I need a three-prong clamp for holding glassware on a lab stand: flasks, condensers, plain tubes. Teaching labs keep telling us that they own a drawer of clamps, each good for two or three sizes of glass. This one should take anything from 5 to 80 mm across and carry a full flask of 1 kg. People set it with their fingers, no tools, while the other hand holds the glass. A normal twist (about 0.3 N m) should give at least 50 N of squeeze, and twice that twist mustn't break anything. They also want to shift a 30 mm neck 15 mm to either side without touching the stand. A hose tugging with 5 N, 100 mm above the clamp, shouldn't tip the glass.

It goes into the ordinary boss heads that labs already have, so it needs a 13 mm round rod, within 0.1 mm, with at least 220 mm free to slide. Keep the whole thing under 420 mm long so it fits the drawers, and under 320 g so it doesn't drag a light stand over. Expect wet benches, splashes, and glass at up to 70 °C for hours. No bare metal on the glass, please.

We'll make 20,000 a year. You know us: small metal labware, put together at a bench with a hand press and simple jigs. We have no dip-coating line, and the nearest round stock to 13 mm on our racks is 13.5.

The designer's answer:

**What the glass asks for**

The vessel stands upright and the rod lies level, so the prongs close in a horizontal plane. There are three loads. The squeeze is at least 50 N. The weight is 10 N, acting well out in front of the rod. The hose gives a tipping moment of 5 N × 100 mm = 0.5 N m. The abuse case is a twist of 0.6 N m.

**Two jaws that move separately**

With one fixed jaw, the centre of the glass would move 37.5 mm sideways between a 5 mm tube and an 80 mm flask, and the moving jaw would have to swing some 55°. One screw closing both jaws together would keep the glass centred, but could not shift a neck by 15 mm. So each jaw gets its own thumb screw, and both turn on one pivot in a hollow head.

One jaw has a single finger and the other has two, 39 mm between centres. The single finger presses midway, so a squeeze F resists F × 19.5 mm of tipping: 1.2 N m at 60 N. The coated fork fingers are 30.5 mm apart and the single finger is at most 12 mm wide, so it passes between them to reach thin tubes.

**Bends that suit 5 and 80 mm**

Each finger has a shallow V about 85 mm from the pivot. On 80 mm glass the jaws stand about 27 to 28° open. The single finger bends inward by 27° and the fork by 39°, so even there the outer faces do not splay much. The head stops the jaws at 30.6°, which leaves room for about 88 mm. Shut, the rounded bottoms of the two Vs are about 3.3 mm apart.

**Where the screws push**

Each M6 screw acts on a line 22.5 mm from the pivot. By the usual rule F = T/(0.2d), 0.3 N m gives 300/(0.2 × 6) = 250 N, and at the glass 250 × 22.5/84.5 = 67 N across the jaw, before friction at the tip. A line 35 mm out would give 104 N, but would need about 16 turns over the grip range where this needs about nine and a half, and a much wider head.

The screws lean 30°, so they meet the jaws almost square on the largest, heaviest glass. The price is paid on thin tubes, where the tip meets the jaw 30° askew and friction takes much of the thrust.

The screws are 20 mm long. At 25 mm one could run in until its jaw was 16° past centre, with the grip some 23 mm to the side, and there 0.6 N m may make it yield at its root and bruise the zinc beside it. At 20 mm the paddle meets its pad about 4° past centre, with the tip 34° askew. If friction took nothing, 500 N of thrust would push the tip sideways with 340 N. The push runs through the middle of the tip's rounded corner, so where the screw leaves its thread it bends with 340 × 10.9 − 500 × 1 = 3,200 N mm. On 10.7 mm³ at the root that is 300 MPa, or about 330 with the thrust, against a yield of about 340. The zinc, over 6 × 6.4 mm of thread, sees 340/38 + 4,300/41 = 114 MPa at its edge, half its yield.

A torsion spring round the pivot keeps both jaws back against their screws, so the user needs no third hand. It is 1 mm stainless wire, 6.4 turns at 8 mm mean diameter, wound up by 77° with the jaws at 18°. At about 0.9 N mm per degree, some 45 N mm remains at full opening. The fork's weight, about 0.6 N some 58 mm out, needs 35.

**Jaws in cast zinc**

At 0.6 N m a jaw carries about 130 N at the glass. Under the screw tip, some 20 mm from the pivot, that bends it with 130 × 64 = 8,300 N mm. The shank is 10.6 × 8.5 mm with a shallow channel, about 83 mm³ in section modulus, so it sees 100 MPa against a yield of about 230.

Bent 8 mm steel rod would also carry this (8,300/50 = 166 MPa), but the fork would need welding, and ears and screw landings would be extra pieces. At 20,000 a year, die casting in zinc alloy 5 gives all of it in one shot. It asks for draft, rounded edges and even walls, which is why the shanks are channelled. The channels also guide the spring's legs. Both jaws are nickel plated.

**A skin that stays on**

Push-on sleeves could creep off and would leave the fork's crotch bare. Without a dip line, I mould a 1.2 mm TPE skin over each jaw from 33 mm outward. The screw tips land about 18 to 21 mm out, on bare metal. The long fingers need retracting support pins in the mould, and their timing needs a first-off trial.

**The head**

The head is a zinc casting 21 mm thick, with a pocket open toward the jaws. A slide forms the pocket and the core of a stud at the rear. Side walls are 2.5 mm. That is too little thread for an M6 screw, so a raised pad on each side brings it to about 6.4 mm. The far web has a 3 mm boss for the pivot's M4 thread. The head is drilled, reamed and tapped in a jig, sanded, and plated with its threads plugged.

The steel pivot screw seats on a conical shoulder in the far web while its head stays just clear of the near one. Tightening it therefore does not pinch the jaws.

**A tube for the rod**

A solid 13 mm stainless rod of this length weighs 133 mm² × 254 mm × 0.0079 g/mm³ = 266 g, which leaves almost nothing for the rest. A 304 tube with an 11.1 mm bore weighs 72 g. With the boss head at its far end it sees 10 N × 353 mm over 101 mm³, or 35 MPa. It is sawn from 13.5 mm tube and ground to 13.

One end is reamed to 11.3 mm and pressed over the stud. Six crush ribs there measure 11.39 mm across and take up the play. Two creases, 0.6 mm deep, lock the tube into grooves in the stud.

**Bought parts**

The two M6 × 20 spade-head thumb screws and the ribbed polyethylene end plug are stock items. The screws' thread must run to within 1 mm of the paddle, or the 15 mm shift is lost, so a sample has to be measured before ordering.

**Putting it together**

1. Press the rod onto the head and crimp it.
2. Nest the two coated jaws on a 3 mm dummy pin, with the spring between them.
3. Squeeze the jaws and slide the group into the head.
4. Drive in the pivot screw. Its cone point lines up the ears and pushes the dummy pin out through the tapped hole. Tighten to 0.5 N m with thread locker.
5. Run in the thumb screws and press in the plug.

**Check against the brief**

The changes called for below are not yet in the model: it still has the screws on the 22.5 mm line with the 30° lean, the narrower head and the 3 mm boss.

- Grip 5 to 80 mm: met, from just under 4 to about 88 mm. At 80 mm the single finger's outer face is nearly parallel to the rod, so friction does much of the work of keeping the glass from sliding forward.
- 50 N at a normal twist: missed on smaller glass. I estimate 60 N at 80 mm, about 40 N at 34 mm and under 30 N at 5 mm, all to be tested. Before release the screws' line must move outward and also lean less, since 35 mm alone would give only about 27 × 35/22.5 = 42 N on the thinnest tube. Line and lean have to be worked out for 50 N over the whole range, with the screw tips still landing short of the skin, and will cost a wider head, more turns and more load in the jaws. The screws' length then has to be worked out again, for the 15 mm shift and for the stress at the root.
- 1 kg: met for strength, with the rod at 35 MPa against a yield of about 205. Grip on wet glass is to be tested.
- Twice the twist: met for the jaws as drawn, at 100 MPa of 230. Not shown for a screw that is run right in: it has little in hand, with about 330 MPa of 340 if friction takes nothing, and the 500 N behind that is only a rule of thumb. A stronger screw or a shorter reach has to be settled with the new line.
- 15 mm shift of a 30 mm neck: met. It takes about 10° of swing; the opening jaw has 20° in hand, and the other closes to about 2° past centre, where its screw allows about 4°. A 5 mm tube shifts only about 6 mm to one side and 8 mm to the other.
- Hose tug: in the plane of the squeeze, 60 N gives 1.2 N m, but 27 N on a thin tube gives only 0.53. The 50 N asked of the new line would make that 0.98. Across that plane friction has to help; how much must be worked out before release, then tested.
- Rod: met, 13 mm with 254 mm free, 241 mm of it beyond the creases, against 220. The grinding must hold the 0.1 mm.
- Length: met, 382 mm at most against 420.
- Mass: about 280 g by estimate as drawn, which leaves 40 g. Whether the wider head stays within that is still to be worked out, and the clamp weighed.
- No bare metal on the glass: met along the fingers. The skin thins to 0.7 mm at its inner lip.
- Splashes and 70 °C: not yet shown. Metals are plated or stainless, except for the head's threads, which are plugged during plating. That leaves bare zinc, which can corrode and bind the screws, so a protection for it must be chosen and tried wet. The zinc's creep under a hot squeeze is to be worked out. The skin is to be tested hot.
- Volume and shop limits: met in part. Nothing is dipped, and pressing on the rod should take about 1 kN. The crimping force must still be worked out for the hand press, and you need to tell us whether your 13.5 mm stock includes stainless tube with an 11.1 mm bore.

Other trade-offs: play at the pivot lets a fingertip tilt by an estimated 1 mm. The screw tips bear on soft zinc, so wear needs a life test. The pivot screw's blunt point stands 2 mm out of its boss, which must be made taller to cover it. The glass needs 47.5 mm of straight length to lie fully on both fork fingers. Whether labs hold shorter necks is a question for you, still open; if they do, the fork must be narrower.

design.py (build123d, millimetres) builds the pieces and their assembly, and ends with product, the parts list, where each made piece names the folder of its shop programs. Its other words: bodies: what moves as one, the first standing still; joins: how the copies of a body hold; joints: a tree, each at 0 in the pose drawn; flexible: thin and springy; stops: copies that meet at the end of a range; followers: pushed along until they touch; springs: their two ends; order: each copy with the way it comes from, and how far; show: about six seconds of the product at work; stands: false if it is held, hung or bolted down; mounted: what a wall, door or bench holds; set: formed after fitting; in_place: wound, tied or threaded where it sits; carries: the load of its use; yearly: how many are made in a year; spec: the ratings, loads, sizes and flows of such a product.

FILE: design.py
from functools import cache
from math import acos, asin, atan2, cos, degrees, hypot, radians, sin, tan

from build123d import *


# Head: the origin is on the pivot, the rod lies along +x
HEAD_H = 21
MOUTH_X, MOUTH_HALF, MOUTH_V = -18.5, 24.5, 2.5
REAR_X, REAR_R = 14.5, 4
SIDE_ANGLE = 26
HEAD_BEVEL, ROOT_R = 1, 0.4
SIDE_WALL, REAR_WALL = 2.5, 3
POCKET_H, POCKET_DRAFT, POCKET_R = 16.1, 1.2, 1  # height at the pivot
PAD_H, PAD_FACE, PAD_FRONT_X, PAD_REAR_X = 11, 16.5, -17.5, -6
STUD_D, STUD_L, STUD_LEAD, LEAD_ANGLE, STUD_CORE_D = 10.9, 22, 1.5, 20, 6
RIBS, RIB_LAND, RIB_TIGHT = 6, 0.6, 0.09  # crush ribs along the stud, a press fit in the rod
COLLAR = 0.2  # a square seat for the rod's end
DRAFT, SHANK_DRAFT, CORE_DRAFT = 1.5, 1, 2

# Rod: 13 mm, for a laboratory boss head
ROD_D, ROD_L = 13, 254
ROD_BORE, ROD_CHAMFER = 11.1, 0.2
SOCKET_D, SOCKET_L = 11.3, 23  # reamed for the stud
CRIMP_X, CRIMP_DEPTH, CRIMP_R, CRIMP_OFFSET = 26.5, 0.6, 0.8, 1.8
PLUG_H, PLUG_CROWN, PLUG_EDGE_R = 3, 0.2, 1.6
PLUG_L, PLUG_SHANK_D, PLUG_WALL = 9, 9, 1.5
PLUG_FINS, FIN_ROOT, FIN_TIP, FIN_D = (2.5, 5, 7.5), 1, 0.5, 11.7  # thin fins that bend back in the bore

# Jaws: x runs from the pivot to the fingertip, y toward the jaw's back
JAW_ANGLE = 18
SHANK_FACE, SHANK_BACK, SHANK_HALF, SHANK_R = 0.8, 9.3, 5.3, 1.2
PARTING = 3.2
CHANNEL_HALF, CHANNEL_R = 2.3, 0.5
CHANNEL_X, CHANNEL_FLOOR, SHALLOW_X, SHALLOW_FLOOR = 17.5, 3.3, 38, 2.6
SEAT_X, SEAT_HALF, SEAT_FLOOR = 13, 4, 4.9  # the spring's seat
EAR_R, EAR_FOOT, HEEL_X = 5.5, 9, -3
# The single jaw's ears fill the fork's yoke, and the yoke fills the pocket, with a running play only
EAR_HALF, YOKE_GAP_HALF, YOKE_HALF = 5.8, 5.9, 7.8
YOKE_FLOOR, YOKE_X, YOKE_END_X = 6.5, 8.5, 10.5
COAT_X, COAT_EDGE_R = 33, 2.2
COAT = 1.2
COAT_LIP = 0.7
BLEND_X, BLEND = 45, 1.6  # under the skin the shank tapers into the finger, with no step
COAT_FACE, COAT_BACK, COAT_HALF = SHANK_FACE - COAT_LIP, SHANK_BACK + COAT_LIP, SHANK_HALF + COAT_LIP
TIP_X, BEND_R, TAPER_R = 110, 6, 150
# The gripping face and the back of each coated jaw, seen along the pivot
SINGLE_FACE = [(COAT_X, COAT_FACE), (84, 0.8), (103, -8.5), (TIP_X, -10)]
SINGLE_BACK = [(COAT_X, COAT_BACK), (86, 9), (TIP_X, -4.5)]
SINGLE_TIP_R, SINGLE_TAPER_X = 3.6, 48
SINGLE_CHANNEL_END, CHANNEL_END_HALF = 70, 1.8
FORK_FACE = [(COAT_X, COAT_FACE), (54, 0), (85.5, 3), (103, -8.5), (TIP_X, -10.5)]
FORK_BACK = [(COAT_X, COAT_BACK), (53, 8.5), (85.5, 13), (TIP_X, -5)]
FINGER_PITCH, FINGER_W, FINGER_TIP_R, FINGER_TAPER_X = 39, 8.5, 3.5, 76
NECK_X, SHOULDER_X, CROTCH_X, ARMPIT_X = 44.5, 52, 52, 58.5
SHOULDER_R, CROTCH_R = 4, 2
FORK_CHANNEL_END = 44  # the neck is solid

# Thumb screws: ISO metric M6, bought, plain spade pattern
SCREW_D, SCREW_PITCH, SCREW_L, SCREW_TIP_R = 6, 1, 20, 2
SCREW_ANGLE, SCREW_ARM, SCREW_MOUTH_D = 30, 22.5, 6.4
PADDLE_W, PADDLE_H, PADDLE_T, PADDLE_R = 18, 12.5, 3.4, 1
PADDLE_SINK, PADDLE_BLEND = 0.5, 3.5
PADDLE_TURNS = (-20, -84)

# Pivot screw
PIVOT_SINK_D, PIVOT_HEAD_D = 7.2, 7
PIVOT_DOME, SLOT_W, SLOT_DEPTH, SLOT_ANGLE = 0.9, 1, 1.4, 48
PIVOT_HOLE, PIVOT_PLAY = 5, 0.06
PIVOT_THREAD, PIVOT_PITCH = 4, 0.7  # M4
UNDERCUT_D, UNDERCUT_R = 3, 0.2  # the neck under the shoulder clears the crests of the tapped hole
POINT_D, POINT_L = 1.6, 2  # a cone point that draws the sprung ears into line
BOSS_D, BOSS_H = 10, 3  # the far web is thickened for the thread

# Torsion spring
WIRE, COIL_R, COIL_PITCH, COILS, LEG = 1, 4, 1.02, 6, 11.5
SPRING_PRELOAD = 77  # degrees that it is wound up with each jaw at JAW_ANGLE

ROOT_X = -EAR_R - 1
SHANK_CHANNEL = [(SEAT_X, SEAT_HALF, SEAT_FLOOR), (CHANNEL_X, CHANNEL_HALF, CHANNEL_FLOOR), (COAT_X, CHANNEL_HALF, CHANNEL_FLOOR),
                 (SHALLOW_X, CHANNEL_HALF, SHALLOW_FLOOR)]
SINGLE_CHANNEL = [(ROOT_X, SEAT_HALF, SEAT_FLOOR), *SHANK_CHANNEL, (SINGLE_CHANNEL_END, CHANNEL_END_HALF, COAT_FACE + COAT)]
FORK_CHANNEL = [(ROOT_X, YOKE_GAP_HALF, YOKE_FLOOR), (YOKE_X, YOKE_GAP_HALF, YOKE_FLOOR), (YOKE_END_X, SEAT_HALF, SEAT_FLOOR),
                *SHANK_CHANNEL, (FORK_CHANNEL_END, CHANNEL_END_HALF, SHANK_FACE)]
ROD_X, ROD_WALL = REAR_X + COLLAR, (ROD_D - SOCKET_D) / 2
PIVOT_NECK = PIVOT_THREAD - 0.65 * PIVOT_PITCH
PIVOT_L = HEAD_H + BOSS_H
PIVOT_SHOULDER = -(HEAD_H + POCKET_H + PIVOT_PLAY) / 2
PIVOT_NECK_Z = PIVOT_SHOULDER - (PIVOT_HOLE - PIVOT_PLAY - PIVOT_NECK) / 2
FINGER_Z, AXIS_Z = (-FINGER_PITCH / 2, FINGER_PITCH / 2), (FINGER_PITCH + FINGER_W) / 2
LEG_ANGLE = degrees(asin((SEAT_FLOOR - WIRE / 2) / hypot(LEG, COIL_R)) - atan2(COIL_R, LEG))
COIL_ANGLE = 360 * COILS + 180 - 2 * (JAW_ANGLE + LEG_ANGLE)


def slope(angle):
    return tan(radians(angle))


def both_sides(points):
    """A closed outline from its half on one side of the first axis."""
    return points + [(a, -b) for a, b in reversed(points) if b]


def corner(sketch, point):
    return sketch.vertices().sort_by_distance(point)[0]


def side_y(x, wall=0):
    """Half the head's width at x, outside or behind a wall."""
    return MOUTH_HALF - (x - MOUTH_X) * slope(SIDE_ANGLE) - wall / cos(radians(SIDE_ANGLE))


def pad_y(x):
    return PAD_FACE / cos(radians(SCREW_ANGLE)) - x * slope(SCREW_ANGLE)


def screw_plane(side, out):
    """On a thumb screw's axis, so far out from its nearest point to the pivot; z points to the paddle."""
    c, s = cos(radians(SCREW_ANGLE)), sin(radians(SCREW_ANGLE))
    way = Vector(s, side * c)
    return Plane(Vector(-c, side * s) * SCREW_ARM + way * out, x_dir=(c, -side * s), z_dir=way)


def screw_tip(jaw_angle):
    """How far out a thumb screw's tip stands when its jaw is open by that angle."""
    lean = radians(SCREW_ANGLE - jaw_angle)
    flat = SCREW_D / 2 - SCREW_TIP_R
    return (SHANK_BACK + SCREW_TIP_R - SCREW_ARM * sin(lean) + flat * abs(sin(lean))) / cos(lean) - SCREW_TIP_R


def crimps(radius):
    # Two curved creases lock the rod in the stud's grooves
    ring = Torus(ROD_D / 2 - CRIMP_DEPTH + CRIMP_R + CRIMP_OFFSET, radius, rotation=(0, 90, 0), mode=Mode.PRIVATE)
    return [Pos(CRIMP_X, 0, z) * ring for z in (-CRIMP_OFFSET, CRIMP_OFFSET)]


def pocket(front_x):
    """The room for the jaws, and the core of the stud."""
    floor_x = REAR_X - REAR_WALL
    with BuildPart() as room:
        for x in (front_x, floor_x):
            with BuildSketch(Plane.YZ.offset(x)):
                Rectangle(2 * side_y(x, SIDE_WALL), POCKET_H - 2 * x * slope(POCKET_DRAFT))
        loft()
        fillet(room.edges() - room.edges().group_by(Axis.X)[0], POCKET_R)
        with BuildSketch(Plane.YZ.offset(floor_x)):
            Circle(STUD_CORE_D / 2)
        extrude(amount=STUD_L + REAR_WALL - SIDE_WALL, taper=DRAFT)
    return room.part


def stud():
    """The blunted corners of a hexagon stand out of the round stud as ribs; a cone leads them into the rod, and a collar stops it."""
    crest, end = (SOCKET_D + RIB_TIGHT) / 2, REAR_X + STUD_L
    with BuildPart() as spigot:
        with BuildSketch(Plane.YZ.offset(REAR_X)):
            Circle(STUD_D / 2)
            RegularPolygon(crest + RIB_LAND / 2 * slope(180 / RIBS), RIBS)
        extrude(amount=STUD_L)
        with BuildSketch():
            Polygon((REAR_X, 0), (REAR_X, crest), (end - STUD_LEAD, crest), (end, crest - STUD_LEAD * slope(LEAD_ANGLE)), (end, 0), align=None)
        revolve(axis=Axis.X, mode=Mode.INTERSECT)
        with BuildSketch() as collar:
            root = (ROD_X, STUD_D / 2)
            Polygon((REAR_X - 1, 0), (REAR_X - 1, ROD_D / 2), (ROD_X, ROD_D / 2), root, (ROD_X + 1, STUD_D / 2), (ROD_X + 1, 0), align=None)
            fillet(corner(collar, root), ROOT_R)
        revolve(axis=Axis.X)
    return spigot.part


@cache
def head_casting():
    room, grooves, spigot = pocket(MOUTH_X - 1), crimps(CRIMP_R + ROD_WALL), stud()
    with BuildPart() as head:
        with BuildSketch() as plan:
            Polygon(*both_sides([(REAR_X, side_y(REAR_X)), (MOUTH_X, MOUTH_HALF), (MOUTH_X + MOUTH_V, 0)]), align=None)
            fillet(plan.vertices().group_by(Axis.X)[-1], REAR_R)
        extrude(amount=HEAD_H / 2)
        draft(head.faces().sort_by(Axis.Z)[1:-1], Plane.XY, DRAFT)
        chamfer(head.edges().group_by(Axis.Z)[-1].filter_by_position(Axis.X, MOUTH_X + 2 * MOUTH_V, REAR_X), HEAD_BEVEL)
        with BuildSketch():
            Polygon((PAD_REAR_X, side_y(PAD_REAR_X, 1)), (PAD_REAR_X, pad_y(PAD_REAR_X)), (PAD_FRONT_X, pad_y(PAD_FRONT_X)),
                    (MOUTH_X + ROOT_R, side_y(MOUTH_X + ROOT_R, 1)), align=None)
            mirror(about=Plane.XZ)
        extrude(amount=PAD_H / 2, taper=DRAFT)
        fillet([head.edges().sort_by_distance((x, side * side_y(x), z))[0] for side in (1, -1)
                for x, z in ((PAD_REAR_X, PAD_H / 4), ((PAD_FRONT_X + PAD_REAR_X) / 2, PAD_H / 2))], ROOT_R)
        mirror(about=Plane.XY)
        with BuildSketch(-Plane.XY.offset(-HEAD_H / 2)):
            Circle(BOSS_D / 2)
        extrude(amount=BOSS_H, taper=10)
        fillet([head.edges().sort_by_distance((0, BOSS_D / 2, -HEAD_H / 2))[0], head.edges().sort_by(Axis.Z)[0]], ROOT_R)
        add(spigot)
        add([room, *grooves], mode=Mode.SUBTRACT)
    return head.part


def make_head():
    casting = head_casting()
    with BuildPart() as head:
        add(casting)
        with Locations(*[screw_plane(side, PAD_FACE) for side in (1, -1)]):
            CounterSinkHole(SCREW_D / 2, SCREW_MOUTH_D / 2, PAD_FACE - SHANK_BACK + 1, 90)
        with Locations((0, 0, HEAD_H / 2)):
            CounterSinkHole(PIVOT_HOLE / 2, PIVOT_SINK_D / 2, HEAD_H / 2, 90)
        with Locations((0, 0, -POCKET_H / 2)):
            CounterSinkHole(PIVOT_THREAD / 2, PIVOT_HOLE / 2, counter_sink_angle=90)
    return head.part


def rod_blank():
    with BuildPart() as tube:
        with BuildSketch(Plane.YZ.offset(ROD_X)):
            Circle(ROD_D / 2)
            Circle(ROD_BORE / 2, mode=Mode.SUBTRACT)
        extrude(amount=ROD_L)
        with Locations(-Plane.YZ.offset(ROD_X)):
            Hole(SOCKET_D / 2, SOCKET_L)
        ends = tube.edges().filter_by(GeomType.CIRCLE).group_by(Axis.X)
        chamfer(ends[0] + ends[-1], ROD_CHAMFER)
    return tube.part


def make_rod():
    tube, bulges, dents = rod_blank(), crimps(CRIMP_R + ROD_WALL), crimps(CRIMP_R)
    with BuildPart() as rod:
        add([tube, *bulges])
        with BuildSketch(Plane.YZ.offset(ROD_X)):
            Circle(ROD_D / 2)
        extrude(amount=ROD_L, mode=Mode.INTERSECT)
        add(dents, mode=Mode.SUBTRACT)
    return rod.part


def make_end_plug():
    r, crest = PLUG_SHANK_D / 2, FIN_D / 2
    fins = [p for z in PLUG_FINS for p in ((r, FIN_ROOT / 2 - z), (crest, FIN_TIP / 2 - z), (crest, -FIN_TIP / 2 - z), (r, -FIN_ROOT / 2 - z))]
    with BuildPart() as plug:
        with BuildSketch(Plane.XZ) as half:
            rim = (ROD_D / 2, PLUG_H - PLUG_CROWN)
            Polygon((0, PLUG_H), rim, (ROD_D / 2, 0), (r, 0), *fins, (r, -PLUG_L), (0, -PLUG_L), align=None)
            fillet(corner(half, rim), PLUG_EDGE_R)
            fillet([corner(half, p) for p in [(r, 0), *fins] if p[0] == r], ROOT_R)
        revolve(axis=Axis.Z)
        with Locations(-Plane.XY.offset(-PLUG_L)):
            Hole(r - PLUG_WALL, PLUG_L + PLUG_H - PLUG_WALL)
    return plug.part


def channel(rows, lined=False):
    """The channel in a jaw's inner face, through rows of (x, half width, floor); bare, or lined with the skin."""
    with BuildPart() as groove:
        for x, half, floor in rows:
            lining = (COAT if x > COAT_X else COAT_LIP) if lined else 0
            with BuildSketch(Plane.YZ.offset(x)) as section:
                Polygon(*both_sides([(y, half - lining - (y - PARTING) * slope(CORE_DRAFT)) for y in (floor - lining, -EAR_R - 1)]), align=None)
                fillet(section.vertices().group_by(Axis.X)[-1], CHANNEL_R)
        loft(ruled=True)
    return groove.part


def shank(ear_half):
    """The root of a jaw, from its ears to under the skin, through rows of (x, half width, face, back)."""
    below = -EAR_R - 2 * SHANK_R
    rows = [(x, ear_half, below, SHANK_BACK) for x in (ROOT_X, EAR_FOOT)]
    rows += [(x, SHANK_HALF, SHANK_FACE, SHANK_BACK) for x in (CHANNEL_X, COAT_X)]
    rows += [(BLEND_X, SHANK_HALF - BLEND, SHANK_FACE + BLEND / 2, SHANK_BACK - BLEND)]
    foot_angle = degrees(atan2(SHANK_FACE, EAR_FOOT) - acos(EAR_R / hypot(EAR_FOOT, SHANK_FACE)))
    with BuildPart() as root:
        for x, half, face, back in rows:
            with BuildSketch(Plane.YZ.offset(x)) as section:
                Polygon(*both_sides([(y, half - abs(y - PARTING) * slope(SHANK_DRAFT)) for y in (back, PARTING, face)]), align=None)
                corners = section.vertices().group_by(Axis.X)
                fillet(corners[0] + corners[-1], SHANK_R)
        loft(ruled=True)
        with BuildSketch():
            with BuildLine():
                ear = CenterArc((0, 0), EAR_R, 180 + DRAFT, 180 - DRAFT + foot_angle)
                rear = -EAR_R - PARTING * slope(DRAFT)
                Polyline(ear @ 1, (EAR_FOOT, SHANK_FACE), (BLEND_X, SHANK_FACE), (BLEND_X, SHANK_BACK + 1), (HEEL_X, SHANK_BACK + 1),
                         (-EAR_R, 2 * PARTING), (rear, PARTING), ear @ 0)
            make_face()
        extrude(amount=YOKE_HALF + 1, both=True, mode=Mode.INTERSECT)
    return root.part


def single_plan():
    tip = (TIP_X - SINGLE_TIP_R, SINGLE_TIP_R)
    with BuildSketch() as plan:
        with BuildLine():
            sides = Polyline(*both_sides([tip, (SINGLE_TAPER_X, COAT_HALF), (0, COAT_HALF)]))
            TangentArc(sides @ 1, sides @ 0, tangent=sides % 1)
        make_face()
        fillet(plan.vertices().group_by(Axis.X)[1], TAPER_R)
    return plan.sketch


def fork_plan():
    middle, tip_x = FINGER_PITCH / 2, TIP_X - FINGER_TIP_R
    inner, outer = middle - FINGER_W / 2, middle + FINGER_W / 2
    neck, shoulder, armpit, crotch = (NECK_X, COAT_HALF), (SHOULDER_X, outer), (ARMPIT_X, inner), (CROTCH_X, 0)
    with BuildSketch() as plan:
        with BuildLine():
            inside = Polyline(crotch, armpit, (FINGER_TAPER_X, inner), (tip_x, middle - FINGER_TIP_R))
            outside = Polyline((tip_x, middle + FINGER_TIP_R), (FINGER_TAPER_X, outer), shoulder, neck, (0, COAT_HALF), (0, 0))
            TangentArc(inside @ 1, outside @ 0, tangent=inside % 1)
            mirror(about=Plane.XZ)
        make_face()
        fillet(plan.vertices().group_by(Axis.X)[-2], TAPER_R)
        for (x, y), radius in ((neck, CROTCH_R), (shoulder, SHOULDER_R), (armpit, CROTCH_R)):
            fillet([corner(plan, (x, y)), corner(plan, (x, -y))], radius)
        fillet(corner(plan, crotch), 2 * CROTCH_R)
    return plan.sketch


def fingers(plan, face, back, inset):
    """The coated length of a jaw: the outside of its skin, or the casting so far beneath it."""
    def run_on(line):
        first, second, before, last = (Vector(line[i]) for i in (0, 1, -2, -1))
        return [first + (first - second).normalized() * BEND_R, *line[1:-1], last + (last - before).normalized() * BEND_R]

    parting = Plane((0, PARTING, 0), x_dir=(1, 0, 0), z_dir=(0, 1, 0))
    with BuildPart() as body:
        with BuildSketch(parting.offset(-FINGER_PITCH / 2)):
            add(plan)
            offset(amount=-inset)
        extrude(amount=FINGER_PITCH)
        draft(body.faces().sort_by(Axis.Y)[1:-1], parting, DRAFT)
        with BuildSketch() as side:
            Polygon(*run_on(face), *run_on(back)[::-1], align=None)
            fillet([corner(side, p) for p in face[1:-1] + back[1:-1]], BEND_R)
            offset(amount=-inset)
        extrude(amount=FINGER_PITCH, both=True, mode=Mode.INTERSECT)
        split(bisect_by=Plane.YZ.offset(COAT_X))
        rims = [e for f in body.faces() if abs(f.normal_at().Y) > 0.5 for e in f.edges()]
        fillet([e for e in rims if rims.count(e) == 1 and e.center().X > COAT_X + 0.1], COAT_EDGE_R - inset)
    return body.part


def jaw_casting(root, core, groove):
    with BuildPart() as jaw:
        add([root, core])
        add(groove, mode=Mode.SUBTRACT)
    return jaw.part


@cache
def single_casting():
    return jaw_casting(shank(EAR_HALF), fingers(single_plan(), SINGLE_FACE, SINGLE_BACK, COAT), channel(SINGLE_CHANNEL))


@cache
def fork_casting():
    return jaw_casting(shank(YOKE_HALF), fingers(fork_plan(), FORK_FACE, FORK_BACK, COAT), channel(FORK_CHANNEL))


def drilled(casting):
    with BuildPart() as jaw:
        add(casting)
        Hole(PIVOT_HOLE / 2)
    return jaw.part


def make_single_jaw():
    return drilled(single_casting())


def make_forked_jaw():
    return drilled(fork_casting())


def coating(outside, casting, groove):
    with BuildPart() as skin:
        add(outside)
        add(casting, mode=Mode.SUBTRACT)
        add(groove, mode=Mode.SUBTRACT)
    return skin.part


def make_single_coating():
    return coating(fingers(single_plan(), SINGLE_FACE, SINGLE_BACK, 0), single_casting(), channel(SINGLE_CHANNEL, lined=True))


def make_fork_coating():
    return coating(fingers(fork_plan(), FORK_FACE, FORK_BACK, 0), fork_casting(), channel(FORK_CHANNEL, lined=True))


def make_thumb_screw():
    with BuildPart() as screw:
        with BuildSketch(Plane.XZ):
            with Locations((0, SCREW_L + PADDLE_H / 2 - PADDLE_SINK)):
                Ellipse(PADDLE_W / 2, PADDLE_H / 2)
        extrude(amount=PADDLE_T / 2, both=True)
        fillet(screw.edges().filter_by(GeomType.ELLIPSE), PADDLE_R)
        with BuildSketch(Plane.YZ) as half:
            neck = SCREW_L - PADDLE_SINK
            Polygon((0, 0), (SCREW_D / 2, 0), (SCREW_D / 2, neck), (PADDLE_R, neck + PADDLE_BLEND), (0, neck + PADDLE_BLEND), align=None)
            fillet(corner(half, (SCREW_D / 2, 0)), SCREW_TIP_R)
        revolve(axis=Axis.Z)
    return screw.part

def make_pivot_screw():
    # Its conical shoulder seats in the far web and its head stays just clear, so the webs aren't drawn onto the ears
    r, head_r, tip = (PIVOT_HOLE - PIVOT_PLAY) / 2, PIVOT_HEAD_D / 2, -PIVOT_L - POINT_L
    crest, neck, run_out = PIVOT_THREAD / 2, PIVOT_NECK / 2, PIVOT_NECK_Z - PIVOT_PITCH
    undercut = [(UNDERCUT_D / 2, run_out), (UNDERCUT_D / 2, PIVOT_NECK_Z)]
    with BuildPart() as screw:
        with BuildSketch(Plane.XZ) as half:
            with BuildLine():
                body = Polyline((0, PIVOT_DOME), (0, tip), (POINT_D / 2, tip), (neck, -PIVOT_L), (crest, crest - neck - PIVOT_L), (crest, run_out),
                                *undercut, (neck, PIVOT_NECK_Z), (r, PIVOT_SHOULDER), (r, r - head_r), (head_r, 0))
                TangentArc(body @ 0, body @ 1, tangent=(1, 0))
            make_face()
            fillet([corner(half, p) for p in undercut], UNDERCUT_R)
        revolve(axis=Axis.Z)
        with Locations((0, 0, PIVOT_DOME)):
            Box(PIVOT_HEAD_D + 1, SLOT_W, 2 * SLOT_DEPTH, mode=Mode.SUBTRACT)
    return screw.part


def spring_path():
    """Leg, coil and leg, from the forked jaw to the single jaw."""
    rise, spread = COIL_PITCH * COIL_ANGLE / 360, JAW_ANGLE + LEG_ANGLE
    coil = Rot(0, 0, spread - 90) * Edge.make_helix(COIL_PITCH, rise, COIL_R, center=(0, 0, -rise / 2))
    c, s = cos(radians(spread)), sin(radians(spread))
    return [Edge.make_line(coil @ 0 + Vector(-c, -s) * LEG, coil @ 0), coil, Edge.make_line(coil @ 1, coil @ 1 + Vector(-c, s) * LEG)]


def make_spring():
    # Its legs lie on the floors of the two channels and hold the jaws back on their screws
    path = spring_path()
    with BuildPart() as spring:
        with BuildSketch(Plane(path[0] @ 0, z_dir=path[0] % 0)):
            Circle(WIRE / 2)
        sweep(path=Wire(path), transition=Transition.TRANSFORMED)
    return spring.part

if __name__ == "__main__":
    pivot = Pos(0, 0, AXIS_Z)
    single = pivot * Rot(0, 0, -JAW_ANGLE) * Rot(0, 180, 0)
    fork = pivot * Rot(0, 0, 180 + JAW_ANGLE)
    thumb_screw = make_thumb_screw()
    seats = [pivot * screw_plane(side, screw_tip(JAW_ANGLE)).location * Rot(0, 0, turn) for side, turn in zip((1, -1), PADDLE_TURNS)]
    assembly = Compound(children=[
        pivot * make_head(),  # Head-1
        pivot * make_rod(),  # Rod-1
        pivot * Pos(ROD_X + ROD_L, 0, 0) * Rot(0, 90, 0) * make_end_plug(),  # End plug-1
        single * make_single_jaw(),  # Single jaw-1
        single * make_single_coating(),  # Single jaw coating-1
        fork * make_forked_jaw(),  # Forked jaw-1
        fork * make_fork_coating(),  # Forked jaw coating-1
        pivot * make_spring(),  # Torsion spring-1
        pivot * Pos(0, 0, HEAD_H / 2) * Rot(0, 0, SLOT_ANGLE) * make_pivot_screw(),  # Pivot screw-1
        *[seat * thumb_screw for seat in seats],  # Thumb screw
    ])

PIVOT = [0, 0, AXIS_Z]
LIP_X = MOUTH_X + SIDE_WALL * MOUTH_V / MOUTH_HALF
LIP_Y = side_y(LIP_X, SIDE_WALL)
OPEN = degrees(atan2(LIP_Y, -LIP_X) - asin(SHANK_BACK / hypot(LIP_X, LIP_Y))) - JAW_ANGLE  # the jaw's back meets the head's lip
TIP_IN, TIP_OUT = PAD_FACE + PADDLE_SINK - SCREW_L, PAD_FACE + SCREW_PITCH / 2  # a thumb screw at the end of its thread, and out of its pad
NOSE = Vector(SCREW_ARM - SCREW_D / 2 + SCREW_TIP_R, TIP_IN + SCREW_TIP_R)
PAST_CENTRE = SCREW_ANGLE - degrees(asin((SHANK_BACK + SCREW_TIP_R) / NOSE.length) - atan2(NOSE.Y, NOSE.X)) - JAW_ANGLE  # its jaw at TIP_IN


def turns(tip):
    """The degrees that bring a thumb screw's tip to that place."""
    return round(360 * (screw_tip(JAW_ANGLE) - tip) / SCREW_PITCH)


WIDE, SHUT = turns(screw_tip(JAW_ANGLE + OPEN - 1)), turns(screw_tip(0))  # the grip runs from 5 mm to over 80


def on_axis(point):
    return list(point + Vector(PIVOT))


def screw_joint(name, side):
    plane = screw_plane(side, PAD_FACE)
    return {"name": name, "type": "screw", "on": "head", "moves": name, "at": on_axis(plane.origin), "axis": list(-plane.z_dir),
            "pitch": SCREW_PITCH, "range": [turns(TIP_OUT), turns(TIP_IN)], "comes_out": True}


def grip_load(copy, side, z):
    """The vessel's push on one finger, in its bend; the fork's two fingers share it."""
    c, s, (reach, _) = cos(radians(JAW_ANGLE)), sin(radians(JAW_ANGLE)), SINGLE_FACE[1]
    return {"on": copy, "newtons": 65 if z else 130, "way": [s, side * c, 0], "at": on_axis(Vector(-c * reach, side * s * reach, z))}


product = {
    "name": "Three-prong laboratory clamp",
    "yearly": 20000,
    "pieces": {
        # The three castings are zinc alloy 5 (ZP5)
        "Head": {"folder": "head", "material": "zinc", "finish": "brushed nickel",
                 "threads": [{"male": False, "d": PIVOT_THREAD, "pitch": PIVOT_PITCH, "from": [0, 0, -POCKET_H / 2], "to": [0, 0, -HEAD_H / 2 - BOSS_H]}]},
        "Rod": {"folder": "rod", "material": "stainless steel 304", "finish": "stainless steel", "set": True},
        "End plug": {"bought": "ribbed tube end plug for tube dia. 13 x 1", "material": "polyethylene", "finish": "white plastic", "grams": 0.6,
                     "flexible": True},  # only its fins bend
        "Single jaw": {"folder": "single_jaw", "material": "zinc", "finish": "nickel"},
        "Forked jaw": {"folder": "forked_jaw", "material": "zinc", "finish": "nickel"},
        "Single jaw coating": {"folder": "single_coating", "material": "TPE", "finish": "#b00818 plastic"},
        "Forked jaw coating": {"folder": "fork_coating", "material": "TPE", "finish": "#b00818 plastic"},
        "Torsion spring": {"folder": "spring", "material": "stainless spring steel 301", "finish": "stainless steel"},
        "Pivot screw": {"folder": "pivot_screw", "material": "cold-heading steel C10C", "finish": "nickel",
                        "threads": [{"male": True, "d": PIVOT_THREAD, "pitch": PIVOT_PITCH, "from": [0, 0, -PIVOT_L], "to": [0, 0, PIVOT_NECK_Z - PIVOT_PITCH]}]},
        "Thumb screw": {"bought": "spade-head thumb screw M6 x 20, plain pattern, rounded point, class 4.8, 6h after plating",
                        "material": "steel", "finish": "nickel", "grams": 8.9,
                        "threads": [{"male": True, "d": SCREW_D, "pitch": SCREW_PITCH, "from": [0, 0, 0], "to": [0, 0, SCREW_L - PADDLE_SINK]}]},
    },
    "bodies": {
        "head": ["Head-1", "Rod-1", "End plug-1", "Pivot screw-1", "Torsion spring-1"],  # the spring floats on the pivot
        "single jaw": ["Single jaw-1", "Single jaw coating-1"],
        "forked jaw": ["Forked jaw-1", "Forked jaw coating-1"],
        "single screw": ["Thumb screw-1"],
        "fork screw": ["Thumb screw-2"],
    },
    "joins": [
        ["Rod-1", "Head-1", "press"],
        ["Rod-1", "Head-1", "crimp"],
        ["End plug-1", "Rod-1", "press"],
        ["Pivot screw-1", "Head-1", "glue"],  # run home to 0.5 N m, with thread locker on the M4 thread
        ["Single jaw coating-1", "Single jaw-1", "overmould"],
        ["Forked jaw coating-1", "Forked jaw-1", "overmould"],
    ],
    "joints": [
        screw_joint("single screw", 1),
        screw_joint("fork screw", -1),
        {"name": "single jaw", "type": "hinge", "on": "head", "moves": "single jaw", "at": PIVOT, "axis": [0, 0, -1], "range": [PAST_CENTRE, OPEN]},
        {"name": "forked jaw", "type": "hinge", "on": "head", "moves": "forked jaw", "at": PIVOT, "axis": [0, 0, 1], "range": [PAST_CENTRE, OPEN]},
    ],
    "stops": [
        {"joint": "single jaw", "at": OPEN, "between": ["Single jaw-1", "Head-1"]},
        {"joint": "forked jaw", "at": OPEN, "between": ["Forked jaw-1", "Head-1"]},
    ],
    "followers": [
        {"joint": "single jaw", "between": ["Single jaw-1", "Thumb screw-1"], "toward": 1},
        {"joint": "forked jaw", "between": ["Forked jaw-1", "Thumb screw-2"], "toward": 1},
    ],
    "springs": [{"copy": "Torsion spring-1", "from": ["forked jaw", on_axis(spring_path()[0] @ 0)], "to": ["single jaw", on_axis(spring_path()[-1] @ 1)]}],
    "order": [
        {"put": ["Head-1"]},
        {"put": ["Rod-1"], "from": [1, 0, 0], "travel": 30},
        # Each skin is formed on its jaw
        {"group": "single", "steps": [{"put": ["Single jaw-1"]}, {"put": ["Single jaw coating-1"], "in_place": "poured"}]},
        {"group": "fork", "steps": [{"put": ["Forked jaw-1"]}, {"put": ["Forked jaw coating-1"], "in_place": "poured"}]},
        # The spring is wound up as the jaws are nested on a dummy pin of 3 x 15. The pivot screw's point draws the ears
        # into line and pushes the pin out through the 3.3 core of the tapped hole
        {"group": "jaws", "steps": [
            {"put": ["@single"]},
            {"put": ["Torsion spring-1"], "from": [0, -1, 0], "travel": 25},
            {"put": ["@fork"], "from": [0, -1, 0], "travel": 30}]},
        {"put": ["@jaws"], "from": [-1, 0, 0], "travel": 35},
        {"put": ["Pivot screw-1"], "from": [0, 0, 1], "travel": 25},
        {"put": ["Thumb screw-1"], "from": list(screw_plane(1, 0).z_dir), "travel": 20},
        {"put": ["Thumb screw-2"], "from": list(screw_plane(-1, 0).z_dir), "travel": 20},
        {"put": ["End plug-1"], "from": [1, 0, 0], "travel": 15},
    ],
    "show": [
        {"move": {"single screw": WIDE, "fork screw": WIDE}, "seconds": 1.5},
        {"move": {"single screw": SHUT}, "seconds": 1.5},
        {"move": {"fork screw": SHUT}, "seconds": 1.5},
        {"move": {"single screw": 0, "fork screw": 0}, "seconds": 1.5},
    ],
    "spec": {
        "size": [380, None, None],
        "grams": 280,
        # On a jaw's hinge the push is a moment in N mm: 60 N in the finger's bend
        "work": [{"drive": screw, "by": "finger", "out": jaw, "travel": 23, "newtons": 5000}
                 for screw, jaw in (("single screw", "single jaw"), ("fork screw", "forked jaw"))],
        # A finger's full twist on a paddle, twice the 0.3 N m of normal use, and the vessel's push on each jaw that it gives
        "loads": [*[{"joint": screw, "newton_metres": 0.6} for screw in ("single screw", "fork screw")],
                  grip_load("Single jaw coating-1", 1, 0), *[grip_load("Forked jaw coating-1", -1, z) for z in FINGER_Z]],
    },
    "stands": False,
    "mounted": ["Rod-1"],
    "carries": [{"on": ["Single jaw coating-1", "Forked jaw coating-1"], "newtons": 10}],
}
